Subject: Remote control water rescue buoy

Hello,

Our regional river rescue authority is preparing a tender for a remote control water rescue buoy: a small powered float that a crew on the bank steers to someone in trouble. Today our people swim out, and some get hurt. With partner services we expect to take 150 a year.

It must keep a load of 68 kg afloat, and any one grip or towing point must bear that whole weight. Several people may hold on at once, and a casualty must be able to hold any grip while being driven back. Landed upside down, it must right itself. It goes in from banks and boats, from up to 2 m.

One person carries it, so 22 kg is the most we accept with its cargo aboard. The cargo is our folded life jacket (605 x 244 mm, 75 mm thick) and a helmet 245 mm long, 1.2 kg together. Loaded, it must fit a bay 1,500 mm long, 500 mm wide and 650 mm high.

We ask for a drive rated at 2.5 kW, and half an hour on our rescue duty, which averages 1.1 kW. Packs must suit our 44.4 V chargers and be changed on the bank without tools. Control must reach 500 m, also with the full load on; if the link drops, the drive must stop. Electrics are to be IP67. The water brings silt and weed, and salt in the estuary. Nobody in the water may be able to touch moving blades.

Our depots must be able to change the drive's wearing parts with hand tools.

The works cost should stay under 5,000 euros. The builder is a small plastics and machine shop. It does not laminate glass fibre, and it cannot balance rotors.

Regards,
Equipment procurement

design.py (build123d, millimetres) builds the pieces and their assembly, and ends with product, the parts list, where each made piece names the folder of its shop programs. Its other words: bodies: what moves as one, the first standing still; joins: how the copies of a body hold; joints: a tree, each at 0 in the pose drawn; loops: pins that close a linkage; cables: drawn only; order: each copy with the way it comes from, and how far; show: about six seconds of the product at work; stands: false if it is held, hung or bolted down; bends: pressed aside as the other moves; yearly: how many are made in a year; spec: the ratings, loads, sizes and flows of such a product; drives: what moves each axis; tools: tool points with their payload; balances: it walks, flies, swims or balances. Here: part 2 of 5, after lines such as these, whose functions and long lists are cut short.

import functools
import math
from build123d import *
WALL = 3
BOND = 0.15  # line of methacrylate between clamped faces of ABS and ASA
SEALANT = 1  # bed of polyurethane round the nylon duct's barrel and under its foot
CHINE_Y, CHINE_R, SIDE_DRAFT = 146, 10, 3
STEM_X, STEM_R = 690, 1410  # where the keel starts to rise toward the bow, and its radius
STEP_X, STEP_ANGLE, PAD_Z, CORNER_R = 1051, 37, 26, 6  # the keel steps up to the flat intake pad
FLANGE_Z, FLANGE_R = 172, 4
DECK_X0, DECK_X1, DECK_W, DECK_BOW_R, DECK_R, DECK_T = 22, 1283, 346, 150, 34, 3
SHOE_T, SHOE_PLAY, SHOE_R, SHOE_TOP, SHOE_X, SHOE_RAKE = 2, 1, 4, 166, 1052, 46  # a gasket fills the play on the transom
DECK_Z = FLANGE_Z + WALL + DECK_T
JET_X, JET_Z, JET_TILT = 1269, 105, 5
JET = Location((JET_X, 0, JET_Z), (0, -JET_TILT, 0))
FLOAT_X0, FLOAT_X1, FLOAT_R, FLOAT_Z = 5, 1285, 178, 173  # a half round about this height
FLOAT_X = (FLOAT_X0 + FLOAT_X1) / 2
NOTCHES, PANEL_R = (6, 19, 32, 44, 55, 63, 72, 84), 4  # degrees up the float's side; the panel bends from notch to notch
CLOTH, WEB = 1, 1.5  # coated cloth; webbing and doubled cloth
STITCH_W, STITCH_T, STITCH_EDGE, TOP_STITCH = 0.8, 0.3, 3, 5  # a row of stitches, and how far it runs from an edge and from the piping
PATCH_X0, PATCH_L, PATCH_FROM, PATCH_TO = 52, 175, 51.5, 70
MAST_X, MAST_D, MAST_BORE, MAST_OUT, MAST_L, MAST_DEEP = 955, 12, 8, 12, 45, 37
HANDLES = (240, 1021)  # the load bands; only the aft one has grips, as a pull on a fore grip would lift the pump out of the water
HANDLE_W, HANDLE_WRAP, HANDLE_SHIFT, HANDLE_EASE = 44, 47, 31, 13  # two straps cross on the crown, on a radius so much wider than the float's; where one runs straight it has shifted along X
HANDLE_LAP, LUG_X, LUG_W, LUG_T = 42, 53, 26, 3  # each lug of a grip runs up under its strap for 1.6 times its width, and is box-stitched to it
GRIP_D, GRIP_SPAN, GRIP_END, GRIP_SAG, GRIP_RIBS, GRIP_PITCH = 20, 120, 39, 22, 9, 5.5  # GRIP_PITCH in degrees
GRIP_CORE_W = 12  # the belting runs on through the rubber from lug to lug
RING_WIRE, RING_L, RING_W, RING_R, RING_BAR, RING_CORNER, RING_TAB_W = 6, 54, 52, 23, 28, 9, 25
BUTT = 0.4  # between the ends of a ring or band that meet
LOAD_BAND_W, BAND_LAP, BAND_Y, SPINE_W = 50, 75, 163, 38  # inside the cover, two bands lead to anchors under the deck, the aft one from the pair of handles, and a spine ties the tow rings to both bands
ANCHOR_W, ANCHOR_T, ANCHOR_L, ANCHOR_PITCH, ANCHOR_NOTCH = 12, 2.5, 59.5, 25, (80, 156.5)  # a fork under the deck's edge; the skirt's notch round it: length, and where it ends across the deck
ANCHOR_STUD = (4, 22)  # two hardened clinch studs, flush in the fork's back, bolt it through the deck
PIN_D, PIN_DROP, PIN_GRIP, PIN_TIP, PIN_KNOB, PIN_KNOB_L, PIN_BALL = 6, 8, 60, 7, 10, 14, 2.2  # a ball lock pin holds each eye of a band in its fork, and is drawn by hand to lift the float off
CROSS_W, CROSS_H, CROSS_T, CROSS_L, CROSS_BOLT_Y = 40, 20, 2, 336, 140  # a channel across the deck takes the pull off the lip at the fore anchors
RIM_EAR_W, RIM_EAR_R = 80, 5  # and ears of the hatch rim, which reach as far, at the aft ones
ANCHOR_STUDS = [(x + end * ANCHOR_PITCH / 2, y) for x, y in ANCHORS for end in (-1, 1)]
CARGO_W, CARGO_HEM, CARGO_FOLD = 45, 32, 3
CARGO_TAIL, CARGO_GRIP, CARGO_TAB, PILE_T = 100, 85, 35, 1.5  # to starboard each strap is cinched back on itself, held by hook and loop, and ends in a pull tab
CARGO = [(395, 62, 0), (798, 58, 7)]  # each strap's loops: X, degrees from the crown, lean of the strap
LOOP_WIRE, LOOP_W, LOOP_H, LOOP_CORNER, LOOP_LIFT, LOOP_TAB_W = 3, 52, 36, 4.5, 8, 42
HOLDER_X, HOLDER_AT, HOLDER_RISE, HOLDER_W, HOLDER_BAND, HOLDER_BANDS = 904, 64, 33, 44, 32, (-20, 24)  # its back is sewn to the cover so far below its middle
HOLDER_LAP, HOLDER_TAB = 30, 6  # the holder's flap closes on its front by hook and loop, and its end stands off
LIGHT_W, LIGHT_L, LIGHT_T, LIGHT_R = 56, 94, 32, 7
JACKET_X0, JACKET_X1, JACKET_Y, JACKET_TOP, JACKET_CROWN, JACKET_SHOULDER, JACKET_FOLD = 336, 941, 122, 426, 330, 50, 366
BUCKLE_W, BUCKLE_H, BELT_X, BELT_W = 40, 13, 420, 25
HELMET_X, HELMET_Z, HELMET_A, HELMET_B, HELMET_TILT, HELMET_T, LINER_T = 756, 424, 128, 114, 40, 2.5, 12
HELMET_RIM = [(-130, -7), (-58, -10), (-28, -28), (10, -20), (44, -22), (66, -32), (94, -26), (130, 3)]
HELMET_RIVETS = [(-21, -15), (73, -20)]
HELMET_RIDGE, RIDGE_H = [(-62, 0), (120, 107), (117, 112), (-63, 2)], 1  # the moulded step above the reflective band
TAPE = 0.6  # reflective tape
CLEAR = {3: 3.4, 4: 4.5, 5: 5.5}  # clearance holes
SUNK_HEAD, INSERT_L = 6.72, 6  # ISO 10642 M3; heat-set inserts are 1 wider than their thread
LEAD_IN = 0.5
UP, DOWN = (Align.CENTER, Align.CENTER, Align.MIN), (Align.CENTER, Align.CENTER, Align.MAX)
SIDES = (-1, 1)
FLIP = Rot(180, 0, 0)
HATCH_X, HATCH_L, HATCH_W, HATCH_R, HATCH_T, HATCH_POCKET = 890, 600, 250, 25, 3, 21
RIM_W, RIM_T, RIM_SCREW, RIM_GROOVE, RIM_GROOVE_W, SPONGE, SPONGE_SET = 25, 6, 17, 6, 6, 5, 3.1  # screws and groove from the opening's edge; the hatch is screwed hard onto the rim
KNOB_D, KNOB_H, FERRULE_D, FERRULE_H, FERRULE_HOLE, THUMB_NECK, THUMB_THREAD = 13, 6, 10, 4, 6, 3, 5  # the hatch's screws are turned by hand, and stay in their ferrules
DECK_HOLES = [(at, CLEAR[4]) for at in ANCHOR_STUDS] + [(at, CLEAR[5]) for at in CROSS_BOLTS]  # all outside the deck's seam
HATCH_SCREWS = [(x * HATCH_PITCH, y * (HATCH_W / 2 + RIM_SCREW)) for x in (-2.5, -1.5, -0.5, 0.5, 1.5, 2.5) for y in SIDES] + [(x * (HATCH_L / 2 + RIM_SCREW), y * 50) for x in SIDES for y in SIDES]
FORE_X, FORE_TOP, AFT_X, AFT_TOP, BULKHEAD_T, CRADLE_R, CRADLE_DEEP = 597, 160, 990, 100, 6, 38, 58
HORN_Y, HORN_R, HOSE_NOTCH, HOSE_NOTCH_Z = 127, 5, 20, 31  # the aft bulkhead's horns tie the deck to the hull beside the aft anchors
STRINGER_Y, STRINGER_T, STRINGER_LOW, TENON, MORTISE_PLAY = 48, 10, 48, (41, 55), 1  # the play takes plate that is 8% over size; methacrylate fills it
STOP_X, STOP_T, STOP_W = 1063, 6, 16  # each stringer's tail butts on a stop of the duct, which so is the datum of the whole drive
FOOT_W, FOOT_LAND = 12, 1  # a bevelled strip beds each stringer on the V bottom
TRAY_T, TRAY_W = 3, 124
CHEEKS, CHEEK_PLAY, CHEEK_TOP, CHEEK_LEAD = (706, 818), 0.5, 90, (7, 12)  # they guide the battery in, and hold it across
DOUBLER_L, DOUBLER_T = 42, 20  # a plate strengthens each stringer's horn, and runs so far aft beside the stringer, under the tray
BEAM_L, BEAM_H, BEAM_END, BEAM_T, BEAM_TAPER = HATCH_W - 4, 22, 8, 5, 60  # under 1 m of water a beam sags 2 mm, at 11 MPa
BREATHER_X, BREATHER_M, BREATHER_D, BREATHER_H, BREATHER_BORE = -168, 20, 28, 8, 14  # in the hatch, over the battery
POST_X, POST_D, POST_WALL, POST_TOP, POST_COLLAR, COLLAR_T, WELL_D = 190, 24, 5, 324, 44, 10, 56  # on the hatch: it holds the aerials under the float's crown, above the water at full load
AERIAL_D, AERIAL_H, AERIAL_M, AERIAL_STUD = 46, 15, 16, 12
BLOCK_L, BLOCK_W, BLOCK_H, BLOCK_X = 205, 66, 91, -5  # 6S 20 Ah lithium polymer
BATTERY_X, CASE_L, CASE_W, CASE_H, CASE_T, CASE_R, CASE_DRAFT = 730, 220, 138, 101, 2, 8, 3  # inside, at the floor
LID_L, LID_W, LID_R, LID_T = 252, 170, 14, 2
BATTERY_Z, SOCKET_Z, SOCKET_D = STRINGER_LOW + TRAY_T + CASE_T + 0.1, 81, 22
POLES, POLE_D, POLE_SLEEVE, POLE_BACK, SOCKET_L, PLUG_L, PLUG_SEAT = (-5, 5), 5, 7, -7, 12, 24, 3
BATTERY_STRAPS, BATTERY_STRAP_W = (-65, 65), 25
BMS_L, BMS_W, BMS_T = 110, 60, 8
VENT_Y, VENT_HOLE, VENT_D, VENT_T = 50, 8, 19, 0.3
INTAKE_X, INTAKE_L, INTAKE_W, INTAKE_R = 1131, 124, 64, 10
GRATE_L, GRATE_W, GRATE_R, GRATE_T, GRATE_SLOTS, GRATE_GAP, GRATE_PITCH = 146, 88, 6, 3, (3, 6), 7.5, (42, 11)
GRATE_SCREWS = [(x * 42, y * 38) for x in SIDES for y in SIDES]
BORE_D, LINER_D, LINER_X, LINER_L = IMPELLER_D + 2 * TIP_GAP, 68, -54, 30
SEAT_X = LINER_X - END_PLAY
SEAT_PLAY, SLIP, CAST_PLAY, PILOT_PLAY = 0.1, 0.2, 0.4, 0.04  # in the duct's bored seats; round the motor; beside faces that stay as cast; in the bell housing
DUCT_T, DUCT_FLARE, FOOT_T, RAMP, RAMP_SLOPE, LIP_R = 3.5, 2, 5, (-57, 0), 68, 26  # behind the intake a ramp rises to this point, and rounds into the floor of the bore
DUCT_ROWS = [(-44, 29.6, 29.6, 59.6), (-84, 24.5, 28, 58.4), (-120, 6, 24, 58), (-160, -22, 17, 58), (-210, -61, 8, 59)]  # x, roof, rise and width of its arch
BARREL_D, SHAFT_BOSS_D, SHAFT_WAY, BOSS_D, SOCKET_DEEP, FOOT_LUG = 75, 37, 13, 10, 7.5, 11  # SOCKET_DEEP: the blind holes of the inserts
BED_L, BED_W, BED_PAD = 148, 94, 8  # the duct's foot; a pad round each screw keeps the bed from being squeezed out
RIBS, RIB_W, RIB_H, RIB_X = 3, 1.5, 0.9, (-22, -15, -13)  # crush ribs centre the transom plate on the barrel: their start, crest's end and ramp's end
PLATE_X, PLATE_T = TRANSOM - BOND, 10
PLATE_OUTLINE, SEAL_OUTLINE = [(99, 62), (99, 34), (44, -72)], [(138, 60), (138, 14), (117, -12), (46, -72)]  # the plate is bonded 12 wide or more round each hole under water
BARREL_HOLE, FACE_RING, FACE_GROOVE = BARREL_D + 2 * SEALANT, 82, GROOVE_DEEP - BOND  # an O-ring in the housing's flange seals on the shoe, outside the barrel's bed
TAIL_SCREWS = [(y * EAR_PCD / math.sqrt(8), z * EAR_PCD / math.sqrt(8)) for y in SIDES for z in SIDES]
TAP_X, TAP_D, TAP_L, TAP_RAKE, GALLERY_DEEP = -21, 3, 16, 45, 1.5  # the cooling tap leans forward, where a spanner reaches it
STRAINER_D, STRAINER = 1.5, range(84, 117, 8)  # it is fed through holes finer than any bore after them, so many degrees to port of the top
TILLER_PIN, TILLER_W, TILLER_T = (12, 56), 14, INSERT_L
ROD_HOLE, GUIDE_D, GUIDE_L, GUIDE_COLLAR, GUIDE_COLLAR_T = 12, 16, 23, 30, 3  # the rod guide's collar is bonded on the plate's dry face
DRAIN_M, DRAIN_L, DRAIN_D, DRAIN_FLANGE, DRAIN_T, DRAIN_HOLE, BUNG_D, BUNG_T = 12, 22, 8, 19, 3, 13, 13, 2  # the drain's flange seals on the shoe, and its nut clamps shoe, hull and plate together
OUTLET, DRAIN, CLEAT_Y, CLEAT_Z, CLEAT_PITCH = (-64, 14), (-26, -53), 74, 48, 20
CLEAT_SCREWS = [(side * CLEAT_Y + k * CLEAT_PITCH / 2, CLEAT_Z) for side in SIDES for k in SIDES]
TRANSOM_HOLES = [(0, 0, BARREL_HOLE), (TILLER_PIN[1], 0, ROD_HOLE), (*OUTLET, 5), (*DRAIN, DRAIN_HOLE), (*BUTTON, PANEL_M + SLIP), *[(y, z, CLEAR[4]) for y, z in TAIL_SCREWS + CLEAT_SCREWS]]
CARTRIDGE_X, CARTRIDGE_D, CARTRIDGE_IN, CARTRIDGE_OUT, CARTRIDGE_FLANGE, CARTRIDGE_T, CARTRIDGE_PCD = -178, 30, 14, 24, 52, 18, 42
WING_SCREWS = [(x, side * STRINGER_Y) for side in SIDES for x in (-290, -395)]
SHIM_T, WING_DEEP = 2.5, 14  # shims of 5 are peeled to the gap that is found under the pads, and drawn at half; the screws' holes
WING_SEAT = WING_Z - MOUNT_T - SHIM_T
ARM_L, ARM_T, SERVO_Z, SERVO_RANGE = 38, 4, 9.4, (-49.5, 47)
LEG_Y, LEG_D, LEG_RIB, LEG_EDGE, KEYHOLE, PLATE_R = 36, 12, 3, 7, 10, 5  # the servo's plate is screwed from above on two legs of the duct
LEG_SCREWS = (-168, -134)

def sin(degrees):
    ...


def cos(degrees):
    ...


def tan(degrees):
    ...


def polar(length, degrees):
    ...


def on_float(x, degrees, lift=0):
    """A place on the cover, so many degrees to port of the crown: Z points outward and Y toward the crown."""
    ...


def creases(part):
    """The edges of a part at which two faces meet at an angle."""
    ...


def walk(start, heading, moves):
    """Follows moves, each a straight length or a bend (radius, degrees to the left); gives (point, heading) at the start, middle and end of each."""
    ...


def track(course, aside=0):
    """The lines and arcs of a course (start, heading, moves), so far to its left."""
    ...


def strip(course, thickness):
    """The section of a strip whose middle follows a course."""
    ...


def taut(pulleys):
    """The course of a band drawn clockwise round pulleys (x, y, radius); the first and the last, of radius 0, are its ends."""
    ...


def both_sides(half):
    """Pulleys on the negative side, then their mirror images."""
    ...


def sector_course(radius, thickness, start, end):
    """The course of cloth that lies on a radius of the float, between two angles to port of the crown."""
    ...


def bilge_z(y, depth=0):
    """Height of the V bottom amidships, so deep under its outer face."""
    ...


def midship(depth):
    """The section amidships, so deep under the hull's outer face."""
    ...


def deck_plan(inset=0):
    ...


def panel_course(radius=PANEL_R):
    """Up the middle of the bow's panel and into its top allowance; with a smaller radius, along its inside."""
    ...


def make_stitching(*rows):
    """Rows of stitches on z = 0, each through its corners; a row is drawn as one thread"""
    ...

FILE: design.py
def make_name_patch():
    section = strip(sector_course(FLOAT_R, CLOTH, PATCH_FROM, PATCH_TO), CLOTH)
    with BuildPart() as patch:
        extrude(Plane.YZ * section, amount=PATCH_L, dir=(1, 0, 0))
    return patch.part


def make_mast_socket():
    with BuildPart() as socket:  # takes a flag mast
        Cylinder(MAST_D / 2, MAST_L, align=DOWN)
        chamfer(socket.edges().filter_by(GeomType.CIRCLE), 0.5)
        Hole(MAST_BORE / 2, MAST_DEEP)
    return socket.part


# ---------------------------------------------------------------- Handles, rings and cargo straps
def handle_tail():
    """A strap's straight end, in its own plane: it narrows to the grip's lug."""
    return [(HANDLE_SHIFT + HANDLE_W / 2, 0), (LUG_X + LUG_W / 2 + 1, HANDLE_LAP), (LUG_X - LUG_W / 2 - 1, HANDLE_LAP), (HANDLE_SHIFT - HANDLE_W / 2, 0)]


def handle_shift(t):
    """The middle of a strap, from t = -1 to 1 over the float."""
    return HANDLE_SHIFT * (t + t**3) / 2


def make_handle_strap(layer, hand):
    """Layer 0 lies on the cover and layer 1 over it; hand 1 runs aft on its way to port, and -1 forward."""
    radius = FLOAT_R + HANDLE_EASE + layer * WEB
    with BuildPart() as strap:
        for k in range(-6, 7):
            with BuildSketch(Plane.XZ.rotated((HANDLE_WRAP * k / 6, 0, 0))):
                with Locations((hand * handle_shift(k / 6), radius + WEB / 2)):
                    Rectangle(HANDLE_W, WEB)
        loft()
        for way in (1, -1):
            with BuildSketch(Plane.XY.rotated((way * HANDLE_WRAP, 0, 0)).offset(radius)):
                with BuildLine():
                    Polyline(*[(way * hand * x, -way * y) for x, y in handle_tail()], close=True)
                make_face()
            extrude(amount=WEB, dir=(0, -way * sin(HANDLE_WRAP), cos(HANDLE_WRAP)))
    return strap.part


def mirrored(half, middle):
    """The moves of a course that is the same from either end."""
    return [*half, middle, *half[::-1]]


def load_band_course():
    """Over the float; each end turns back in an eye round its pin, and is box-stitched to the band's own inside."""
    outer, apart, eye, bend, slope = FLOAT_R - CLOTH - WEB / 2, WEB + 0.1, (PIN_D + WEB) / 2, 1.5 * WEB, 60
    inner, drop = outer - apart, FLOAT_Z - FLANGE_Z + PIN_DROP - eye - bend
    lap, run = math.degrees(BAND_LAP / inner), inner - bend - BAND_Y
    closing = (2 * eye - apart - (eye + bend) * (1 - cos(slope))) / sin(slope)
    half = [(inner, lap), drop, (bend, 90), run, (eye, -180 - slope), closing, (bend, slope), run - (eye + bend) * sin(slope) - closing * cos(slope), (bend + apart, -90), drop]
    return polar(inner, 180 - lap), 270 - lap, mirrored(half, (outer, -180))


def make_load_band():
    return band(load_band_course(), LOAD_BAND_W, plane=Plane.YZ)


def spine_course():
    """Along the crown inside the cover and down both end panels to the deck; it dips under each load band."""
    (x, z), heading, climb = panel_course(PANEL_R - (CLOTH + WEB) / 2)
    top, bend, slope = walk((x, z), heading, climb)[-1][-1][0], 2 * WEB, 20
    step = lambda rise, way: [(bend, way * slope), (rise - 2 * bend * (1 - cos(slope))) / sin(slope), (bend, -way * slope)]
    start = Vector(x, z) + polar(DECK_Z + WEB - z, heading)
    climb = [climb[0] - (DECK_Z + WEB - z), *climb[1:], *step(FLOAT_Z + math.sqrt((FLOAT_R - CLOTH) ** 2 - SPINE_W**2 / 4) - WEB / 2 - top.Y, 1)]
    dip = mirrored(step(WEB, -1), LOAD_BAND_W + 2)
    shoulder, reach = walk(start, heading, climb)[-1][-1][0].X, walk((0, 0), 0, dip)[-1][-1][0].X / 2
    runs = [HANDLES[0] - reach - shoulder, HANDLES[1] - HANDLES[0] - 2 * reach, 2 * FLOAT_X - shoulder - HANDLES[1] - reach]
    return start, heading, [*climb, runs[0], *dip, runs[1], *dip, runs[2], *climb[::-1]]


def make_spine_band():
    webbing = band(spine_course(), SPINE_W)
    with BuildPart() as spine:
        add(webbing)
        with Locations((MAST_X, 0, FLOAT_Z + FLOAT_R)):
            Hole(MAST_D / 2 + 0.5, 10)
    return spine.part


def make_band_anchor():
    """Its back seats on z = 0."""
    bend, leg = 1.5 * ANCHOR_T, PIN_DROP + ANCHOR_W / 2
    fork = band((((ANCHOR_T - ANCHOR_L) / 2, -leg), 90, mirrored([leg - 2 * ANCHOR_T, (bend, -90)], ANCHOR_L - 4 * ANCHOR_T)), ANCHOR_W, ANCHOR_T)
    with BuildPart() as anchor:
        add(fork)
        fillet(anchor.edges().filter_by(Axis.X).group_by(Axis.Z)[0], ANCHOR_W / 3)
        with Locations(across(0, 0, -PIN_DROP)):
            Hole(PIN_D / 2)
        with GridLocations(ANCHOR_PITCH, 0, 2, 1):
            Hole(ANCHOR_STUD[0] / 2)
    return anchor.part


def make_band_pin():
    """Its knob seats on z = 0; two balls stand out behind the fork until the button in the knob is pressed. Drawn locked, as one piece"""
    r, knob, tip = PIN_D / 2 - 0.04, PIN_KNOB / 2, -PIN_GRIP - PIN_TIP
    with BuildPart() as pin:
        with BuildSketch(Plane.XZ):
            Polygon((0, tip), (r - 1, tip), (r, tip + 2), (r, 0), (knob, 0), (knob, 1.5), (r, 3), (r, PIN_KNOB_L - 4), (knob, PIN_KNOB_L - 2), (knob, PIN_KNOB_L), (0, PIN_KNOB_L), align=None)
        revolve(axis=Axis.Z)
        Cylinder(knob / 2, PIN_KNOB_L + 2.5, align=UP)
        with Locations(*[(0, side * (r + 0.5 - PIN_BALL / 2), -PIN_GRIP - PIN_BALL / 4) for side in SIDES]):
            Sphere(PIN_BALL / 2)
    return pin.part


def make_cross_beam():
    with BuildPart() as beam:
        with BuildSketch(Plane.YZ):
            Rectangle(CROSS_W, CROSS_H, align=(Align.CENTER, Align.MIN))
            with Locations((0, CROSS_T)):
                Rectangle(CROSS_W - 2 * CROSS_T, CROSS_H, align=(Align.CENTER, Align.MIN), mode=Mode.SUBTRACT)
        extrude(amount=CROSS_L / 2, both=True)
        for at, d in cross_holes():
            with Locations(at):
                Hole(d / 2)
    return beam.part


def cross_holes():
    """The deck's holes under the cross beam, which lies along its own X."""
    return [((y, x - HANDLES[0]), d) for (x, y), d in DECK_HOLES if abs(x - HANDLES[0]) < CROSS_W]


def lap_place(x, side, lift):
    """Midway between the ends of a pair of straps, so far over the lower one's underside; Y points to the crown."""
    return Pos(0, 0, -HANDLE_EASE) * on_float(x, -side * HANDLE_WRAP, HANDLE_EASE + lift) * Rot(0, 0, 90 + 90 * side) * Pos(0, -HANDLE_LAP)


def grip_place(x, side, hand):
    """A grip's lugs lie under its straps' ends, one of which is a layer higher than the other."""
    return lap_place(x, side, (WEB - LUG_T) / 2) * Rot(0, -hand * math.degrees(WEB / (LUG_X + HANDLE_SHIFT)), 0)


def lap_stitch_place(x, side, hand, way):
    """On the strap over one lug; the stitches over the other lug are the same, turned over."""
    return lap_place(x, side, WEB * (2 if way == hand else 1) + STITCH_T / 2) * Rot(0, 90 - 90 * way, 0) * Pos(0, 0, -STITCH_T / 2)


def make_lap_stitching():
    corner = lambda side, y: (LUG_X + (HANDLE_SHIFT - LUG_X) * y / HANDLE_LAP + side * (LUG_W / 2 - STITCH_EDGE), y)
    a, b, c, d = [corner(side, y) for y in (STITCH_EDGE, HANDLE_LAP - STITCH_EDGE) for side in SIDES]
    return make_stitching([a, b, d, c, a, d], [b, c])


GRIP_BOW = [(-GRIP_SPAN / 2, -GRIP_END), (0, -GRIP_END - GRIP_SAG), (GRIP_SPAN / 2, -GRIP_END)]


def make_grip_core():
    """Black belting with a lug at each end; the straps end on y = 0."""
    with BuildPart() as core:
        with BuildSketch() as plan:
            Polygon((HANDLE_SHIFT - LUG_W / 2, HANDLE_LAP), (LUG_X - LUG_W / 2, 0), (LUG_X - 6, -GRIP_END / 2), (LUG_X - 3, -GRIP_END - 6), (LUG_X + 6, -GRIP_END - 3), (LUG_X + LUG_W / 2 + 3, -GRIP_END + 6), (LUG_X + LUG_W / 2, 0), (HANDLE_SHIFT + LUG_W / 2, HANDLE_LAP), align=None)
            fillet(plan.vertices(), 2)
            mirror(about=Plane.YZ)
            SlotArc(Edge.make_three_point_arc(*GRIP_BOW).trim(0.05, 0.95), GRIP_CORE_W)
        extrude(amount=LUG_T / 2, both=True)
    return core.part


def make_grip():
    """A ribbed bow of rubber round the core."""
    radius, core = (GRIP_SPAN**2 / 4 + GRIP_SAG**2) / (2 * GRIP_SAG), make_grip_core()
    with BuildPart() as grip:
        with BuildLine():
            bow = ThreePointArc(*GRIP_BOW)
        with BuildSketch(Plane(bow @ 0, x_dir=(0, 0, 1), z_dir=bow % 0)):
            Circle(GRIP_D / 2)
        sweep()
        fillet([e for f in grip.faces().filter_by(GeomType.PLANE) for e in f.edges()], GRIP_D / 2 - 2)
        with Locations((0, radius - GRIP_END - GRIP_SAG)):
            with PolarLocations(radius + GRIP_D / 2 + 1, GRIP_RIBS, 270 - GRIP_PITCH * (GRIP_RIBS - 1) / 2, GRIP_PITCH * GRIP_RIBS):
                Cylinder(3.5, GRIP_D, mode=Mode.SUBTRACT)
        add(core, mode=Mode.SUBTRACT)
    return grip.part


def ring_course():
    """A tow ring's wire, from the butt in its straight bar; the butt is welded shut and drawn open"""
    half = [(0, BUTT / 2, 0), (RING_CORNER, RING_BAR / 2, RING_CORNER), (RING_L - RING_R, RING_W / 2 - RING_R, RING_R)]
    return taut(half + [(x, -y, r) for x, y, r in reversed(half)])


def loop_course():
    """A strap loop's wire, from the butt in its lower bar; the butt is welded shut and drawn open"""
    x = LOOP_W / 2 - LOOP_CORNER
    return taut(both_sides([(-BUTT / 2, 0, 0), (-x, LOOP_CORNER, LOOP_CORNER), (-x, LOOP_H - LOOP_CORNER, LOOP_CORNER)]))


def wire_form(course, d):
    path = Wire(track(course))
    with BuildPart() as wire:
        with BuildSketch(Plane(path @ 0, z_dir=path % 0)):
            Circle(d / 2)
        sweep(path=path)
    return wire.part


def make_tow_ring():
    return wire_form(ring_course(), RING_WIRE)


def make_strap_loop():
    return wire_form(loop_course(), LOOP_WIRE)


def tab_course(wire, length):
    """A tab that lies on the cover, turns back round a bar at x = 0 and is sewn down on itself."""
    radius, bend, slope = wire / 2 + WEB / 2, 2.5, 40
    fall = 2 * radius - WEB - 0.1 - (radius + bend) * (1 - cos(slope))
    return (length, WEB / 2), 180, [length, (radius, -180 - slope), fall / sin(slope), (bend, slope), length * 0.35]


def band(course, width, thickness=WEB, plane=Plane.XZ):
    section = strip(course, thickness)
    with BuildPart() as webbing:
        extrude(plane * section, amount=width / 2, both=True)
    return webbing.part


def make_ring_tab():
    return band(tab_course(RING_WIRE, RING_L + 4), RING_TAB_W)


def make_loop_tab():
    return band(tab_course(LOOP_WIRE, LOOP_H), LOOP_TAB_W)


def loop_seat(k, side):
    """Where the lower bar of a loop of cargo strap k lies on the cover: X points to the crown."""
    x, angle, lean = CARGO[k]
    return on_float(x, -side * angle) * Rot(0, 0, -side * (90 + lean * sin(angle))) * Pos(-LOOP_H / 2, 0, 0)


def loop_place(k, side):
    return loop_seat(k, side) * Pos(0, 0, WEB + LOOP_WIRE / 2) * Rot(0, -LOOP_LIFT, -90)


def cargo_place(k):
    """The frame of cargo strap k, on the middle line between the upper bars of its loops."""
    bar = (loop_place(k, 1) * Pos(0, LOOP_H)).position
    return Location((bar.X, 0, bar.Z), (0, -CARGO[k][2], 0))


def cargo_course(k):
    bar, fold = (loop_place(k, 1) * Pos(0, LOOP_H)).position, CARGO_FOLD + WEB / 2
    if k == 0:  # over the jacket's shoulders and its buckle
        over = [(-SHOULDER.X, SHOULDER.Y - bar.Z, JACKET_SHOULDER + CLOTH + WEB / 2), (3 - BUCKLE_W / 2, JACKET_TOP + CLOTH + BUCKLE_H - 3 - bar.Z, 3 + WEB / 2)]
    else:  # over the helmet
        reach = math.hypot(HELMET_A * sin(HELMET_TILT - CARGO[k][2]), HELMET_B * cos(HELMET_TILT - CARGO[k][2]))
        over = [(0, (cargo_place(k).inverse() * HELMET).position.Z + reach - HELMET_B - TAPE, HELMET_B + TAPE + WEB / 2)]
    lower = (-bar.Y, CARGO_FOLD - LOOP_WIRE / 2 if k == 0 else 0, fold)
    heading = taut([lower, over[0]])[1]
    tail = Vector(lower[:2]) + polar(CARGO_HEM, heading) + polar(fold - WEB - 0.5, heading + 90)
    start, heading, moves = taut([(tail.X, tail.Y, 0), lower, *both_sides(over), (-lower[0], lower[1], -fold)])
    bend, slope = 5, 20
    closing = (2 * fold - WEB - PILE_T - (fold + bend) * (1 - cos(slope))) / sin(slope)
    return start, heading, [*moves, (fold, 180 + slope), closing, (bend, -slope), CARGO_TAIL, (bend, -slope / 2), CARGO_TAB]


def pile_place(k):
    """Under the tail of cargo strap k: Z points from the tail to the strap."""
    at, heading = walk(*cargo_course(k))[-3][0]
    return cargo_place(k) * Location((0, at.X, at.Y), (heading, 0, 0)) * Pos(0, CARGO_GRIP / 2, WEB / 2)


def cargo_stitch_place(k):
    """On cargo strap k, over the end of its hem."""
    at, heading = walk(*cargo_course(k))[2][0]
    return cargo_place(k) * Location((0, at.X, at.Y), (heading, 0, 0)) * Pos(0, CARGO_HEM - STITCH_EDGE, WEB / 2)


def make_pile(width, length):
    """Hook tape and loop tape, closed on each other."""
    with BuildPart() as pile:
        Box(width, length, PILE_T, align=UP)
    return pile.part


def make_cargo_strap(k):
    return band(cargo_course(k), CARGO_W, plane=Plane.YZ)


HOLDER = on_float(HOLDER_X, HOLDER_AT, 2 * WEB + LIGHT_T / 2) * Pos(0, HOLDER_RISE)


def holder_course(length, depth, radius):
    """A band round a block with rounded edges; its ends meet in the middle of the back."""
    x = length / 2 - radius
    return taut(both_sides([(-BUTT / 2, -depth / 2 - WEB / 2, 0), (-x, radius - depth / 2, radius + WEB / 2), (-x, depth / 2 - radius, radius + WEB / 2)]))


def make_holder_band():
    return band(holder_course(LIGHT_W, LIGHT_T, LIGHT_R), HOLDER_BAND)


WRAP_R = LIGHT_R - 3 + WEB / 2
WRAP_END, WRAP_FRONT = (LIGHT_L + WEB) / 2 - WRAP_R, LIGHT_T / 2 + 1.5 * WEB


def holder_wrap_course():
    """Down the front, under the strobe and up its back; then over it, as a flap that closes on the front."""
    turn, across_end = (WRAP_R, 90), 2 * (WRAP_FRONT - WRAP_R)
    return (WRAP_END, WRAP_FRONT), 180, [2 * WRAP_END, turn, across_end, turn, 2 * WRAP_END, turn, across_end + WEB + PILE_T, turn, HOLDER_LAP, (WRAP_R, -35), HOLDER_TAB]


def make_holder_wrap():
    return band(holder_wrap_course(), HOLDER_W, plane=Plane.YZ)


def make_strobe_light():
    with BuildPart() as light:
        Box(LIGHT_W, LIGHT_L, LIGHT_T)
        fillet(light.edges(), LIGHT_R)
    return light.part


def make_holder_tape():
    with BuildPart() as tape:
        Box(HOLDER_W - 6, 11, TAPE, align=UP)
    return tape.part


# ---------------------------------------------------------------- Cargo, bought
SHOULDER = Vector(JACKET_Y - JACKET_SHOULDER, JACKET_TOP - JACKET_CROWN + math.sqrt((JACKET_CROWN - JACKET_SHOULDER) ** 2 - (JACKET_Y - JACKET_SHOULDER) ** 2))
HELMET = Pos(HELMET_X, 0, HELMET_Z)


def jacket_section(grow=0):
    with BuildSketch(Plane.YZ) as section:
        with Locations((0, JACKET_TOP - JACKET_CROWN)):
            Circle(JACKET_CROWN + grow)
        with Locations((0, FLOAT_Z + 100)):
            Rectangle(2 * (JACKET_Y + grow), JACKET_CROWN, align=(Align.CENTER, Align.MIN), mode=Mode.INTERSECT)
        fillet(section.vertices().group_by(Axis.Y)[-1], JACKET_SHOULDER + grow)
    return section.sketch


def helmet_body(depth):
    """The helmet's egg shape, so deep under its outer face."""
    with BuildPart() as egg:
        with BuildSketch(Plane.XZ.rotated((0, -HELMET_TILT, 0))):
            Ellipse(HELMET_A - depth, HELMET_B - depth)
            Rectangle(3 * HELMET_A, 2 * HELMET_B, align=(Align.CENTER, Align.MIN), mode=Mode.SUBTRACT)
        revolve(axis=Axis((0, 0, 0), (cos(HELMET_TILT), 0, sin(HELMET_TILT))))
    return egg.part


def helmet_layer(depth, thickness, outline):
    """The part of a layer of the helmet that lies within a side outline."""
    outer, inner = helmet_body(depth), helmet_body(depth + thickness)
    with BuildPart() as layer:
        with BuildSketch(Plane.XZ):
            Polygon(*outline, align=None)
        extrude(amount=HELMET_A, both=True)
        add(outer, mode=Mode.INTERSECT)
        add(inner, mode=Mode.SUBTRACT)
    return layer.part


HELMET_SIDE = [*HELMET_RIM, (HELMET_RIM[-1][0], HELMET_A), (HELMET_RIM[0][0], HELMET_A)]


def make_helmet_shell():
    solid, ridge = helmet_layer(0, HELMET_T, HELMET_SIDE), helmet_layer(-RIDGE_H, 2 * RIDGE_H, HELMET_RIDGE)
    with BuildPart() as shell:
        add([solid, ridge])
        with BuildSketch(Plane.XZ):  # brow vents
            with Locations(Location((-88, 24), 38)):
                Ellipse(18, 7)
        extrude(amount=HELMET_A, both=True, mode=Mode.SUBTRACT)
        with BuildSketch(Plane.XY.offset(HELMET_B / 2)):  # crown vents
            with Locations((-28, -44), (-28, 44)):
                SlotOverall(38, 13)
        extrude(amount=HELMET_B, mode=Mode.SUBTRACT)
    return shell.part


def make_helmet_liner():
    return helmet_layer(HELMET_T + 0.1, LINER_T, HELMET_SIDE)


def make_helmet_band():
    return helmet_layer(-TAPE, TAPE - 0.05, [(-39, -19), (135, 83), (121, 106), (-52, 4)])


def make_helmet_badge():
    return helmet_layer(-TAPE, TAPE - 0.05, [(-130, -4), (-110, -4), (-110, 19), (-130, 19)])


def make_helmet_rivet():
    with BuildPart() as rivet:
        Cylinder(4.5, 1.5, align=UP)
        fillet(rivet.edges().group_by(Axis.Z)[-1], 1.2)
    return rivet.part


def rivet_places():
    for x, z in HELMET_RIVETS:
        along, across = x * cos(HELMET_TILT) + z * sin(HELMET_TILT), z * cos(HELMET_TILT) - x * sin(HELMET_TILT)
        y = math.sqrt(HELMET_B**2 * (1 - (along / HELMET_A) ** 2) - across**2)
        flat = Vector(cos(HELMET_TILT), 0, sin(HELMET_TILT)) * along * (1 - (HELMET_B / HELMET_A) ** 2)
        for side in (-1, 1):
            yield HELMET * Plane((x, side * y, z), z_dir=Vector(x, side * y, z) - flat).location


def make_life_jacket():
    section, dent = jacket_section(), HELMET * helmet_layer(-TAPE - 0.1, HELMET_T + LINER_T + 2, HELMET_SIDE)
    low, high = FLOAT_Z + 90, JACKET_TOP + 10
    with BuildPart() as jacket:
        extrude(section, amount=FLOAT_X1, dir=(1, 0, 0))
        with BuildSketch(Plane.XZ):
            with BuildLine():
                ThreePointArc((JACKET_X0 + 12, low), (JACKET_X0, 335), (JACKET_X0 + 18, high))
                Line((JACKET_X0 + 18, high), (JACKET_X1 - 32, high))
                ThreePointArc((JACKET_X1 - 32, high), (JACKET_X1 - 2, 350), (JACKET_X1 - 6, low))
                Line((JACKET_X1 - 6, low), (JACKET_X0 + 12, low))
            make_face()
        extrude(amount=DECK_W, both=True, mode=Mode.INTERSECT)
        fillet([e for e in creases(jacket.part) if e.center().Z > low + 15], 16)
        with BuildSketch(Plane.YZ):
            with Locations((0, FLOAT_Z)):
                Circle(FLOAT_R)
            with Locations((-JACKET_Y - 2, JACKET_FOLD + 2), (JACKET_Y + 2, JACKET_FOLD + 2)):
                Circle(4)  # the fold between its two panels
        extrude(amount=FLOAT_X1, mode=Mode.SUBTRACT)
        add(dent, mode=Mode.SUBTRACT)
    return jacket.part


def jacket_trim(outline, thickness):
    """Tape or belt that lies on the jacket within a side outline: on its port side, or right across it if the outline ends above its top."""
    outer, inner = jacket_section(thickness), jacket_section()
    with BuildPart() as trim:
        with BuildSketch(Plane.XZ.offset(-DECK_W if outline[-1][1] > JACKET_TOP else 0)):
            Polygon(*outline, align=None)
        extrude(amount=2 * DECK_W)
        extrude(outer - inner, amount=FLOAT_X1, dir=(1, 0, 0), mode=Mode.INTERSECT)
    return trim.part


def make_jacket_side_tape():
    return jacket_trim([(732, 305), (825, 305), (825, 363), (732, 363)], TAPE)


def make_jacket_fore_tape():
    return jacket_trim([(622, 390), (690, 390), (690, 402), (630, 416)], TAPE)


def make_jacket_aft_tape():
    return jacket_trim([(858, 382), (912, 382), (896, 412), (872, 412), (856, 394)], TAPE)


def make_jacket_tab():
    return jacket_trim([(884, 340), (907, 340), (907, 380), (884, 380)], CLOTH)


def make_jacket_toggle():
    return jacket_trim([(362, 384), (369, 374), (372, 374), (372, 396), (367, 396)], CLOTH)


def make_jacket_collar():
    """The black binding of its neck, which shows under the helmet's brow."""
    return jacket_trim([(642, 414), (691, 402.5), (724, 394), (697, 411), (690, 413)], TAPE)


def make_jacket_belt():
    belt = jacket_trim([(BELT_X - BELT_W / 2, 306), (BELT_X + BELT_W / 2 + 4, 306), (BELT_X + BELT_W / 2 - 6, JACKET_TOP + 5), (BELT_X - BELT_W / 2, JACKET_TOP + 5)], CLOTH)
    with BuildPart() as buckled:
        add(belt)
        with BuildSketch(Plane.YZ.offset(CARGO[0][0] + 3)):
            with Locations((0, JACKET_TOP + 0.2)):
                RectangleRounded(BUCKLE_W, BUCKLE_H + CLOTH - 0.2, 3, align=(Align.CENTER, Align.MIN))
        extrude(amount=CARGO_W / 2 + 5, both=True)
    return buckled.part


# ---------------------------------------------------------------- Deck and frames
def hatch_plan(grow):
    with BuildSketch() as plan:
        RectangleRounded(HATCH_L + 2 * grow, HATCH_W + 2 * grow, HATCH_R + grow)
    return plan.sketch


def hatch_ring(middle, width):
    """A band round the hatch's opening."""
    return hatch_plan(middle + width / 2) - hatch_plan(middle - width / 2)


def make_deck():
    plan, opening = deck_plan(), hatch_plan(0)
    with BuildPart() as deck:
        with BuildSketch():
            add(plan)
            with Locations((HATCH_X, 0)):
                add(opening, mode=Mode.SUBTRACT)
            for at, d in DECK_HOLES:  # pins in these holes locate it on the hull while it is bonded
                with Locations(at):
                    Circle(d / 2, mode=Mode.SUBTRACT)
        extrude(amount=DECK_T)
    return deck.part


def rim_plan():
    """The hatch rim's outline, with an ear over each aft anchor."""
    ring, x = hatch_plan(RIM_W), HANDLES[1] - HATCH_X
    with BuildSketch() as plan:
        add(ring)
        with Locations((x, 0)):
            Rectangle(RIM_EAR_W, CROSS_L)
        fillet([v for v in plan.vertices() if abs(v.X - x) < RIM_EAR_W], RIM_EAR_R)
    return plan.sketch


RIM_HOLES = HATCH_SCREWS + [(x - HATCH_X, y) for x, y in ANCHOR_STUDS if x > HATCH_X]


def make_hatch_rim():
    plan, groove = rim_plan() - hatch_plan(0), hatch_ring(RIM_GROOVE, RIM_GROOVE_W)
    with BuildPart() as rim:
        extrude(plan, amount=RIM_T)
        extrude(Pos(0, 0, RIM_T) * groove, amount=-SPONGE_SET, mode=Mode.SUBTRACT)
        with Locations(*RIM_HOLES):
            Hole(2.5 + BOND)
    return rim.part


def make_hatch_gasket():
    plan = hatch_ring(RIM_GROOVE, SPONGE)
    with BuildPart() as gasket:
        extrude(plan, amount=SPONGE)
    return gasket.part


def make_hatch():
    plan = hatch_plan(RIM_W)
    with BuildPart() as hatch:
        extrude(plan, amount=HATCH_T)
        with Locations(*HATCH_SCREWS):
            Hole(FERRULE_HOLE / 2)
        with Locations((POST_X, 0)):
            Hole((POST_D + SLIP) / 2)
        with Locations((BREATHER_X, 0)):
            Hole((BREATHER_M + SLIP) / 2)
    return hatch.part


def make_hatch_ferrule():
    """Its collar seats on z = 0; the screw's thread draws back into it."""
    with BuildPart() as ferrule:
        Cylinder(FERRULE_D / 2, FERRULE_H, align=UP)
        Cylinder(FERRULE_HOLE / 2, HATCH_T - SLIP, align=DOWN)
        Hole((THUMB_NECK + SLIP) / 2)
        with Locations((0, 0, FERRULE_H - 1)):
            Cylinder(CLEAR[4] / 2, FERRULE_H + HATCH_T, align=DOWN, mode=Mode.SUBTRACT)
    return ferrule.part


def make_hatch_screw():
    """Its knob seats on z = 0."""
    with BuildPart() as thumb:
        Cylinder(KNOB_D / 2, KNOB_H, align=UP)
        with PolarLocations(KNOB_D / 2 + 1, 8):
            Cylinder(1.8, KNOB_H, align=UP, mode=Mode.SUBTRACT)
        Cylinder(THUMB_NECK / 2, FERRULE_H + HATCH_T, align=DOWN)
        with Locations((0, 0, -FERRULE_H - HATCH_T)):
            Cylinder(2, THUMB_THREAD, align=DOWN)
        chamfer(thumb.edges().group_by(Axis.Z)[0], LEAD_IN)
    return thumb.part


def make_deck_beam():
    """Its straight edge, on y = 0, is bonded under the deck or the hatch."""
    with BuildPart() as beam:
        with BuildSketch():
            with BuildLine():
                Polyline((0, 0), (BEAM_L / 2, 0), (BEAM_L / 2, -BEAM_END), (BEAM_L / 2 - BEAM_TAPER, -BEAM_H), (0, -BEAM_H))
                mirror(about=Plane.YZ)
            make_face()
        extrude(amount=BEAM_T, dir=(0, 0, 1))
    return beam.part


def make_breather():
    """A membrane evens out the hull's air, and a valve round it lets a failing cell's gas go; its head seats on z = 0."""
    with BuildPart() as breather:
        Cylinder(BREATHER_D / 2, BREATHER_H, align=UP)
        chamfer(breather.edges().group_by(Axis.Z)[-1], 1.5)
        Cylinder(BREATHER_M / 2, HATCH_T + 6, align=DOWN)
        Cylinder(BREATHER_BORE / 2, HATCH_T + 6, align=DOWN, mode=Mode.SUBTRACT)
        with Locations((0, 0, BREATHER_H / 2)):
            with PolarLocations(BREATHER_D / 2, 6):
                Box(6, 8, 3, mode=Mode.SUBTRACT)
    return breather.part


def make_breather_nut():
    return hexagon(24, -4, 0, BREATHER_M)


POST_L = POST_TOP - DECK_Z - RIM_T


def make_aerial_post():
    with BuildPart() as post:
        Cylinder(POST_D / 2, POST_L, align=DOWN)
        Hole(POST_D / 2 - POST_WALL)
        Hole(AERIAL_M / 2, AERIAL_STUD + 3)
    return post.part


def make_post_collar():
    return make_washer(POST_D + SLIP, POST_COLLAR, COLLAR_T)

def stem_rise(x):
    """How far the bottom under a stringer has risen at x."""
    radius = STEM_R - bilge_z(STRINGER_Y, WALL)
    return radius - math.sqrt(radius**2 - max(STEM_X - x, 0) ** 2)


def bulkhead_plan(x, top):
    """The hull's inside at x, up to top, with a limber hole at the keel."""
    section = midship(WALL + BOND)
    with BuildSketch() as plan:
        with Locations((0, stem_rise(x) * 1.05)):
            add(section)
        Rectangle(DECK_W, top, align=(Align.CENTER, Align.MIN), mode=Mode.INTERSECT)
        with Locations((0, stem_rise(x) + WALL)):
            Circle(14, mode=Mode.SUBTRACT)
    return plan.sketch


def make_fore_bulkhead():
    plan = bulkhead_plan(FORE_X, FORE_TOP)
    with BuildPart() as bulkhead:
        with BuildSketch():
            add(plan)
            with Locations(*[(side * STRINGER_Y, STRINGER_LOW + BOND / 2) for side in SIDES]):
                Rectangle(STRINGER_T + MORTISE_PLAY, STRINGER_LOW, align=(Align.CENTER, Align.MAX), mode=Mode.SUBTRACT)
            with Locations(*[(side * 82, 118) for side in SIDES]):
                SlotOverall(70, 44, mode=Mode.SUBTRACT)
        extrude(amount=BULKHEAD_T)
    return bulkhead.part


def make_aft_bulkhead():
    top, turn_z = DECK_Z - DECK_T - BOND, FLANGE_Z - FLANGE_R
    plan, turn_y = bulkhead_plan(AFT_X, top), CHINE_Y + (turn_z - bilge_z(CHINE_Y)) * tan(SIDE_DRAFT) + FLANGE_R / cos(SIDE_DRAFT)
    with BuildPart() as bulkhead:
        with BuildSketch():
            with Locations((0, top)):  # the horns' tips follow the hull out into its flange
                Rectangle(2 * (turn_y - FLANGE_R), FLANGE_R + 1, align=(Align.CENTER, Align.MAX))
            with Locations(*[(side * turn_y, turn_z) for side in SIDES]):
                Circle(FLANGE_R + WALL + BOND, mode=Mode.SUBTRACT)
            add(plan)
            with Locations((0, AFT_TOP)):
                RectangleRounded(2 * HORN_Y, DECK_Z, HORN_R, align=(Align.CENTER, Align.MIN), mode=Mode.SUBTRACT)
                SlotOverall(2 * CRADLE_DEEP, 2 * CRADLE_R, rotation=90, mode=Mode.SUBTRACT)  # cradle round the motor's jacket
            with Locations((0, HOSE_NOTCH_Z)):
                RectangleRounded(HOSE_NOTCH, CRADLE_DEEP, HORN_R, align=(Align.CENTER, Align.MIN), mode=Mode.SUBTRACT)
            with Locations(*[(side * STRINGER_Y, sum(TENON) / 2) for side in SIDES]):
                Rectangle(STRINGER_T + MORTISE_PLAY, TENON[1] - TENON[0] + MORTISE_PLAY, mode=Mode.SUBTRACT)
        extrude(amount=BULKHEAD_T)
    return bulkhead.part


def wing_z(x):
    """The height at x of the seat for the wings' shims."""
    return JET_Z + (x - JET_X) * tan(JET_TILT) + WING_SEAT / cos(JET_TILT)


FOOT_Z, FOOT_L = bilge_z(STRINGER_Y + STRINGER_T / 2, WALL + BOND / 2) + FOOT_LAND, AFT_X - STEM_X


def foot_section():
    """Across the starboard foot, from the middle of the stringer's lower edge."""
    inner, outer = STRINGER_T / 2 - FOOT_W, STRINGER_T / 2
    return [(inner, 0), *[(y, bilge_z(STRINGER_Y + y, WALL + BOND / 2) - FOOT_Z) for y in (inner, outer)], (outer, 0)]


def make_stringer_foot():
    with BuildPart() as foot:
        with BuildSketch(Plane.YZ):
            Polygon(*foot_section(), align=None)
        extrude(amount=FOOT_L / 2, both=True)
    return foot.part


def stringer_plan():
    """A stringer from the side: a horn ahead of the battery, low under it, high under the motor bracket, with a tail through the aft bulkhead to the duct."""
    bottom, step = FOOT_Z, BATTERY_X + CASE_L / 2 + 6
    back, toe, knee = FORE_X + BULKHEAD_T, BATTERY_X - CASE_L / 2 - CASE_T - CHEEK_PLAY, CHEEK_TOP - CHEEK_LEAD[1]
    lean = toe - (knee - STRINGER_LOW) * tan(CASE_DRAFT)
    with BuildSketch() as plan:
        with BuildLine():
            TangentArc((STEM_X, bottom), (FORE_X, bottom + stem_rise(FORE_X)), tangent=(-1, 0))
            Polyline((FORE_X, bottom + stem_rise(FORE_X)), (FORE_X, STRINGER_LOW), (step, STRINGER_LOW), (step, wing_z(step)), (AFT_X, wing_z(AFT_X)), (AFT_X, TENON[1]), (STOP_X, TENON[1]), (STOP_X, TENON[0]), (AFT_X, TENON[0]), (AFT_X, bottom), (STEM_X, bottom))
        make_face()
        Polygon((back, STRINGER_LOW), (toe, STRINGER_LOW), (lean, knee), (lean - CHEEK_LEAD[0], CHEEK_TOP), (back, CHEEK_TOP), align=None)  # the horn stops the battery when the bow strikes
        with Locations(*[(BATTERY_X + x, STRINGER_LOW) for x in BATTERY_STRAPS]):
            Rectangle(BATTERY_STRAP_W + 2, 5, mode=Mode.SUBTRACT)
        with Locations(((step + AFT_X) / 2, 54)):
            SlotOverall(110, 26, mode=Mode.SUBTRACT)
    return plan.sketch


def make_stringer():
    plan = stringer_plan()
    with BuildPart() as stringer:
        extrude(Plane.XZ * plan, amount=STRINGER_T / 2, both=True)
        with Locations(*[JET * Pos(x, 0, WING_SEAT) for x, y in WING_SCREWS[:2]]):
            Hole(2.5, WING_DEEP)
    return stringer.part


def make_horn_doubler():
    """It has the outline of the stringer's fore end, behind the bulkhead."""
    plan = stringer_plan()
    with BuildPart() as doubler:
        extrude(Plane.XZ * plan, amount=DOUBLER_T / 2, both=True)
        with Locations((FORE_X + BULKHEAD_T, 0, 0)):
            Box(DOUBLER_L, 2 * DOUBLER_T, FLANGE_Z, align=(Align.MIN, Align.CENTER, Align.MIN), mode=Mode.INTERSECT)
    return doubler.part


def make_battery_tray():
    with BuildPart() as tray:
        with BuildSketch():
            RectangleRounded(CASE_L + 2 * CASE_T, TRAY_W, 5)
            with GridLocations(90, 0, 2, 1):
                RectangleRounded(70, 60, 10, mode=Mode.SUBTRACT)
        extrude(amount=TRAY_T)
    return tray.part


def make_battery_cheek():
    """The starboard one, seen from aft: its toe meets the tray, and its back lies on the hull."""
    section, floor = midship(WALL + BOND), STRINGER_LOW + TRAY_T
    side, knee = CASE_W / 2 + CASE_T + CHEEK_PLAY, CHEEK_TOP - CHEEK_LEAD[1]
    lean = side + (knee - floor) * tan(CASE_DRAFT)
    with BuildPart() as cheek:
        with BuildSketch():
            Polygon((TRAY_W / 2, 0), (lean + 40, 0), (lean + 40, CHEEK_TOP), (lean + CHEEK_LEAD[0], CHEEK_TOP), (lean, knee), (side, floor), (TRAY_W / 2, floor), align=None)
            add(section, mode=Mode.INTERSECT)
        extrude(amount=BULKHEAD_T)
    return cheek.part


# ---------------------------------------------------------------- Battery
BATTERY = Pos(BATTERY_X, 0, BATTERY_Z)
SOCKET = Pos(CASE_L / 2 + CASE_T + (SOCKET_Z + CASE_T) * tan(CASE_DRAFT), 0, SOCKET_Z) * Rot(0, 90 + CASE_DRAFT, 0)


def case_form(grow):
    """The battery case's inner (0) or outer face, as a solid under a wide plate."""
    with BuildPart() as form:
        with BuildSketch(Plane.XY.offset(-grow)):
            RectangleRounded(CASE_L + 2 * grow, CASE_W + 2 * grow, CASE_R + grow)
        extrude(amount=CASE_H + 5, taper=-CASE_DRAFT)
        fillet(form.edges().group_by(Axis.Z)[0], 5 + grow)
        with Locations((0, 0, CASE_H - grow)):
            Box(LID_L + 48, LID_W + 48, 20, align=UP)
        fillet([e for e in creases(form.part) if abs(e.center().Z - CASE_H + grow) < 0.01 and abs(e.center().X) < LID_L / 2 and abs(e.center().Y) < LID_W / 2], 5 - grow)
    return form.part


def make_battery_case():
    outer, inner = case_form(CASE_T), case_form(0)
    with BuildPart() as case:
        with BuildSketch(Plane.XY.offset(-5)):
            RectangleRounded(LID_L, LID_W, LID_R)
        extrude(amount=CASE_H + 10)
        add(outer, mode=Mode.INTERSECT)
        add(inner, mode=Mode.SUBTRACT)
        with Locations(SOCKET):
            Cylinder(SOCKET_D / 2, 10, mode=Mode.SUBTRACT)
    return case.part


def make_battery_lid():
    with BuildPart() as lid:
        with BuildSketch():
            RectangleRounded(LID_L, LID_W, LID_R)
            with Locations((0, VENT_Y)):
                Circle(VENT_HOLE / 2, mode=Mode.SUBTRACT)
        extrude(amount=LID_T)
    return lid.part


def make_battery_vent():
    """A membrane that keeps water out and lets a failing cell's gas go."""
    with BuildPart() as vent:
        Cylinder(VENT_D / 2, VENT_T, align=UP)
    return vent.part


def make_cell_block():
    with BuildPart() as block:
        Box(BLOCK_L, BLOCK_W, BLOCK_H, align=UP)
        fillet(block.edges(), 6)
    return block.part


def make_protection_board():
    with BuildPart() as board:
        Box(BMS_L, BMS_W, 2, align=UP)
        with GridLocations(40, 0, 2, 1):  # switches under their heat spreader, and the fuse
            Box(34, BMS_W - 12, BMS_T, align=UP)
    return board.part


def make_battery_socket():
    with BuildPart() as socket:
        Cylinder(SOCKET_D / 2 - 0.1, CASE_T + 3, align=DOWN)
        Cylinder(SOCKET_D / 2 + 3, PLUG_SEAT, align=UP)
        Cylinder(SOCKET_D / 2 - 1, SOCKET_L, align=UP)
        with Locations((-SOCKET_D / 2 + 1, 0, PLUG_SEAT)):  # key
            Box(3, 3, SOCKET_L - PLUG_SEAT, align=UP)
        Box(SOCKET_D - 4, 1.5, 5 - POLE_BACK, align=DOWN)  # barrier between the poles
        with Locations(*[(0, y) for y in POLES]):
            Hole(POLE_SLEEVE / 2)
    return socket.part


def make_socket_contact():
    with BuildPart() as contact:
        with Locations((0, 0, SOCKET_L - 1)):
            Cylinder(POLE_SLEEVE / 2, SOCKET_L - 1 - POLE_BACK, align=DOWN)
            Hole(POLE_D / 2, SOCKET_L - PLUG_SEAT)
    return contact.part


def make_battery_plug():
    with BuildPart() as plug:
        Cylinder(SOCKET_D / 2 + 3, PLUG_L - 2, align=UP)
        chamfer(plug.edges().group_by(Axis.Z)[-1], 2)
        Cylinder(SOCKET_D / 2 - 1, SOCKET_L - PLUG_SEAT, align=UP, mode=Mode.SUBTRACT)
        with Locations((-SOCKET_D / 2 + 1, 0, 0)):
            Box(3.2, 3.2, SOCKET_L - PLUG_SEAT, align=UP, mode=Mode.SUBTRACT)
        with Locations(*[(0, y) for y in POLES]):
            Hole(POLE_D / 2)
    return plug.part


def make_plug_contact():
    with BuildPart() as contact:
        Cylinder(POLE_D / 2, PLUG_L, align=UP)
        chamfer(contact.edges().group_by(Axis.Z)[0], 1)
    return contact.part


def battery_strap_course():
    r, under, over = 2, STRINGER_LOW - BATTERY_Z, CASE_H + LID_T
    corners = [(r - TRAY_W / 2 - 1, under + r, r + WEB / 2), (5 - CASE_W / 2, 5, 5 + CASE_T + WEB / 2 + 0.3), (r - LID_W / 2 - 0.6, over - r + 0.3, r + WEB / 2)]
    return taut(both_sides([(-BUTT / 2, under - WEB / 2, 0), *corners]))


def make_battery_strap():
    return band(battery_strap_course(), BATTERY_STRAP_W, plane=Plane.YZ)


# ---------------------------------------------------------------- Pump
FOOT = JET.inverse() * Pos(INTAKE_X, 0, PAD_Z + WALL)  # the duct's seat on the hull, in the jet's frame
CARTRIDGE_SCREWS = [tuple(polar(CARTRIDGE_PCD / 2, angle))[:2] for angle in range(0, 360, 90)]


def across(x, y=0, z=0):
    """A plane of the jet's frame that faces aft; its X and Y are the jet's Y and Z."""
    return Plane((x, y, z), x_dir=(0, 1, 0), z_dir=(1, 0, 0))


def turned(*outline):
    """A solid about the jet's axis, from corners (x, radius)."""
    with BuildPart() as solid:
        with BuildSketch():
            Polygon((outline[0][0], 0), *outline, (outline[-1][0], 0), align=None)
        revolve(axis=Axis.X)
    return solid.part


def before_ramp(wall):
    """All that lies forward of the ramp behind the intake."""
    x, z = RAMP[0] + wall, RAMP[1] - wall * tan((90 - RAMP_SLOPE) / 2)
    with BuildPart() as room:
        with BuildSketch(Plane.XZ):
            Polygon((-250, -100), (x - (z + 100) / tan(RAMP_SLOPE), -100), (x, z), (x, 60), (-250, 60), align=None)
        extrude(amount=GRATE_W / 2, both=True)
    return room.part


def bell_mouth(wall):
    """The round bore, which opens forward in an arc."""
    radius, lip = BORE_D / 2 + wall, LIP_R - wall
    with BuildPart() as mouth:
        with BuildSketch():
            with BuildLine():
                arc = JernArc((SEAT_X, radius), (-1, 0), lip, -RAMP_SLOPE)
                Polyline(arc @ 1, (-110, (arc @ 1).Y), (-110, 0), (SEAT_X + 2, 0), (SEAT_X + 2, radius), arc @ 0)
            make_face()
        revolve(axis=Axis.X)
    return mouth.part


def passage(wall):
    """The water's way, grown by wall: an arch that rises from the intake and runs into the round bore."""
    scoop, bore = before_ramp(wall), bell_mouth(wall)
    with BuildPart() as way:
        for k, (x, roof, rise, width) in enumerate(DUCT_ROWS):
            spring, low, half = roof - rise, -90, lambda z: width / 2 + wall - z * tan(DUCT_FLARE)
            with BuildSketch(across(x)):
                with BuildLine():
                    EllipticalCenterArc((0, spring), half(spring), rise + wall * (1 + 0.06 * k), start_angle=0, arc_size=180)
                    Polyline((-half(spring), spring), (-half(low), low), (half(low), low), (half(spring), spring))
                make_face()
        loft()
        add(scoop + bore, mode=Mode.INTERSECT)
    return way.part


def duct_seats():
    """The seats of wear ring and cartridge, with their lead-ins and the shaft's way."""
    ring, seat, floor = (LINER_D + SEAT_PLAY) / 2, (CARTRIDGE_D + SEAT_PLAY) / 2, CARTRIDGE_X + CARTRIDGE_IN + 0.3
    aft = turned((SEAT_X, ring), (-2, ring), (0, ring + 1))
    fore = turned((CARTRIDGE_X, seat + 1), (CARTRIDGE_X + 2, seat), (floor, seat), (floor, SHAFT_WAY / 2), (-100, SHAFT_WAY / 2))
    return aft, fore


TAP = Plane((TAP_X, -LINER_D / 2 - 1, 0), z_dir=(-sin(TAP_RAKE), -cos(TAP_RAKE), 0)).location * Pos(0, 0, TAP_L)


def gallery(depth, width, margin):
    """An arc round the stator's ring, behind its strainer."""
    with BuildPart() as arc:
        with BuildSketch(Plane.XZ.rotated((STRAINER[0] - margin, 0, 0))):
            with Locations((TAP_X, LINER_D / 2 - 1)):
                Rectangle(width, depth + 1, align=(Align.CENTER, Align.MIN))
        revolve(axis=Axis.X, revolution_arc=STRAINER[-1] - STRAINER[0] + 2 * margin)
    return arc.part


def make_intake_duct():
    """Its barrel ends flush with the stern shoe, so that the housing seats on the duct itself."""
    outer, inner, seats = passage(DUCT_T), passage(0), duct_seats()
    back, tube = CARTRIDGE_X + CARTRIDGE_IN + DUCT_T, SHAFT_WAY / 2 + DUCT_T
    barrel = turned((SEAT_X - DUCT_T, BARREL_D / 2), (0, BARREL_D / 2))
    shaft_boss = turned((CARTRIDGE_X, CARTRIDGE_FLANGE / 2), (CARTRIDGE_X + SOCKET_DEEP + 2, CARTRIDGE_FLANGE / 2), (back, SHAFT_BOSS_D / 2), (back + 6, tube), (-108, tube))
    gallery_wall, gallery_room = gallery(GALLERY_DEEP + DUCT_T, 3 * TAP_D, 9), gallery(GALLERY_DEEP, TAP_D, 3)
    stop_y, stop_z = STRINGER_Y + STRINGER_T / 2, TENON[1] - PAD_Z - WALL
    with BuildPart() as duct:
        add([shaft_boss, outer, barrel, gallery_wall])
        with Locations(FOOT):
            Box(BED_L, BED_W, 2 * FOOT_T)
            with Locations(*[(x, 0) for x, y in GRATE_SCREWS[::2]]):
                Box(FOOT_LUG, GRATE_W - 2, 2 * FOOT_LUG)
        with BuildSketch(FOOT * across(STOP_X - INTAKE_X).location):  # stops for the stringers
            Polygon((stop_y - STOP_W, 0), (BED_W / 2, 0), (BED_W / 2, FOOT_T), (stop_y, 2 * FOOT_T), (stop_y, stop_z), (stop_y - STOP_W, stop_z), align=None)
            mirror(about=Plane.YZ)
        extrude(amount=STOP_T, dir=Plane(FOOT).x_dir)
        for k in range(RIBS):
            with BuildSketch(Plane.XZ.rotated((360 * k / RIBS, 0, 0))):
                with Locations((0, BARREL_D / 2)):
                    Polygon((RIB_X[0], -1), (RIB_X[2], -1), (RIB_X[2], 0.1), (RIB_X[1], RIB_H), (RIB_X[0], RIB_H), align=None)
            extrude(amount=RIB_W / 2, both=True)
        with BuildSketch(Plane.XZ):  # web under the shaft's boss
            Polygon((back - 6, 0), (back - 6, -40), (-125, 0), align=None)
        extrude(amount=LEG_RIB / 2, both=True)
        with BuildSketch(Plane.XY.offset(SERVO_Z)):  # the servo's legs, with a rib between them
            with Locations(*[(x, LEG_Y) for x in LEG_SCREWS]):
                Circle(LEG_D / 2)
            with Locations((sum(LEG_SCREWS) / 2, LEG_Y)):
                Rectangle(LEG_SCREWS[1] - LEG_SCREWS[0], LEG_RIB)
        extrude(amount=-90)
        with Locations(*[(x, 0, 0) for x in LEG_SCREWS]):  # and a stay from each to the shaft's boss
            Box(LEG_RIB, LEG_Y, 45, align=(Align.CENTER, Align.MIN, Align.MAX))
        with Locations(TAP):
            Cylinder(BOSS_D / 2 + 1, TAP_L, align=DOWN)
        split(bisect_by=Plane(FOOT).offset(SEALANT))
        with Locations(*[FOOT * Pos(x, y) for x, y in GRATE_SCREWS]):
            Cylinder(BED_PAD / 2, FOOT_T, align=UP)
        add([inner, *seats, gallery_room], mode=Mode.SUBTRACT)
        with Locations(*[FOOT * Pos(x, y) * FLIP for x, y in GRATE_SCREWS], *[across(CARTRIDGE_X, y, z).location * FLIP for y, z in CARTRIDGE_SCREWS]):
            Hole(2, SOCKET_DEEP)
        with Locations(*[(x, LEG_Y, SERVO_Z) for x in LEG_SCREWS]):
            Hole(2.5, SOCKET_DEEP + 0.5)
        with Locations(TAP):
            Hole(3, INSERT_L + 1)
            Hole(TAP_D / 2, TAP_L)
    return duct.part


def make_foot_bedding():
    with BuildPart() as bedding:
        with BuildSketch():
            Rectangle(BED_L, BED_W)
            RectangleRounded(INTAKE_L, INTAKE_W, INTAKE_R, mode=Mode.SUBTRACT)
            with Locations(*GRATE_SCREWS):
                Circle(BED_PAD / 2, mode=Mode.SUBTRACT)
        extrude(amount=SEALANT)
    return bedding.part


def make_barrel_bedding():
    """Gunned in from outside, once the duct is in its place."""
    return make_washer(BARREL_D, BARREL_HOLE, -BOND - RIB_X[2])


def transom_plate_plan():
    with BuildSketch() as plan:
        Polygon(*PLATE_OUTLINE[::-1], *[(-y, z) for y, z in PLATE_OUTLINE], align=None)
        fillet(plan.vertices(), 6)
        Circle(BARREL_HOLE / 2, mode=Mode.SUBTRACT)
    return plan.sketch


PLATE_HOLES = [*[(at, 5, SOCKET_DEEP) for at in TAIL_SCREWS + CLEAT_SCREWS], (OUTLET, 6, PLATE_T + 3), ((TILLER_PIN[1], 0), GUIDE_D, PLATE_T + 6), (DRAIN, DRAIN_HOLE, PLATE_T + 6)]


def make_transom_plate():
    """It backs the transom, and holds the inserts of all that is screwed to it."""
    plan = transom_plate_plan()
    with BuildPart() as plate:
        extrude(plan, amount=-PLATE_T)
        for at, d, deep in PLATE_HOLES:
            with Locations(at):
                Hole(d / 2, deep)
    return plate.part


def make_transom_gasket():
    """It lies between hull and shoe, round all the holes that pass through both."""
    with BuildPart() as gasket:
        with BuildSketch() as plan:
            Polygon(*SEAL_OUTLINE[::-1], *[(-y, z) for y, z in SEAL_OUTLINE], align=None)
            fillet(plan.vertices(), 10)
            for y, z, d in TRANSOM_HOLES:
                with Locations((y, z)):
                    Circle(d / 2, mode=Mode.SUBTRACT)
        extrude(amount=SHOE_PLAY)
    return gasket.part


def guide_outline():
    """Radius and place of the rod guide's corners: its spigot in the plate up to the collar's rim, and from there the seat of the bellows."""
    spigot, cuff, back = GUIDE_D / 2 - BOND, GUIDE_D / 2, -PLATE_T - GUIDE_COLLAR_T
    return [(spigot - LEAD_IN, 0), (spigot, -LEAD_IN), (spigot, -PLATE_T), (GUIDE_COLLAR / 2, -PLATE_T)], [(GUIDE_COLLAR / 2, back), (cuff, back), (cuff, LEAD_IN - GUIDE_L), (cuff - LEAD_IN, -GUIDE_L)]


def make_rod_guide():
    wet, dry = guide_outline()
    with BuildPart() as guide:
        with BuildSketch(Plane.XZ):
            Polygon((ROD_HOLE / 2, 0), *wet, *dry, (ROD_HOLE / 2, -GUIDE_L), align=None)
        revolve(axis=Axis.Z)
    return guide.part
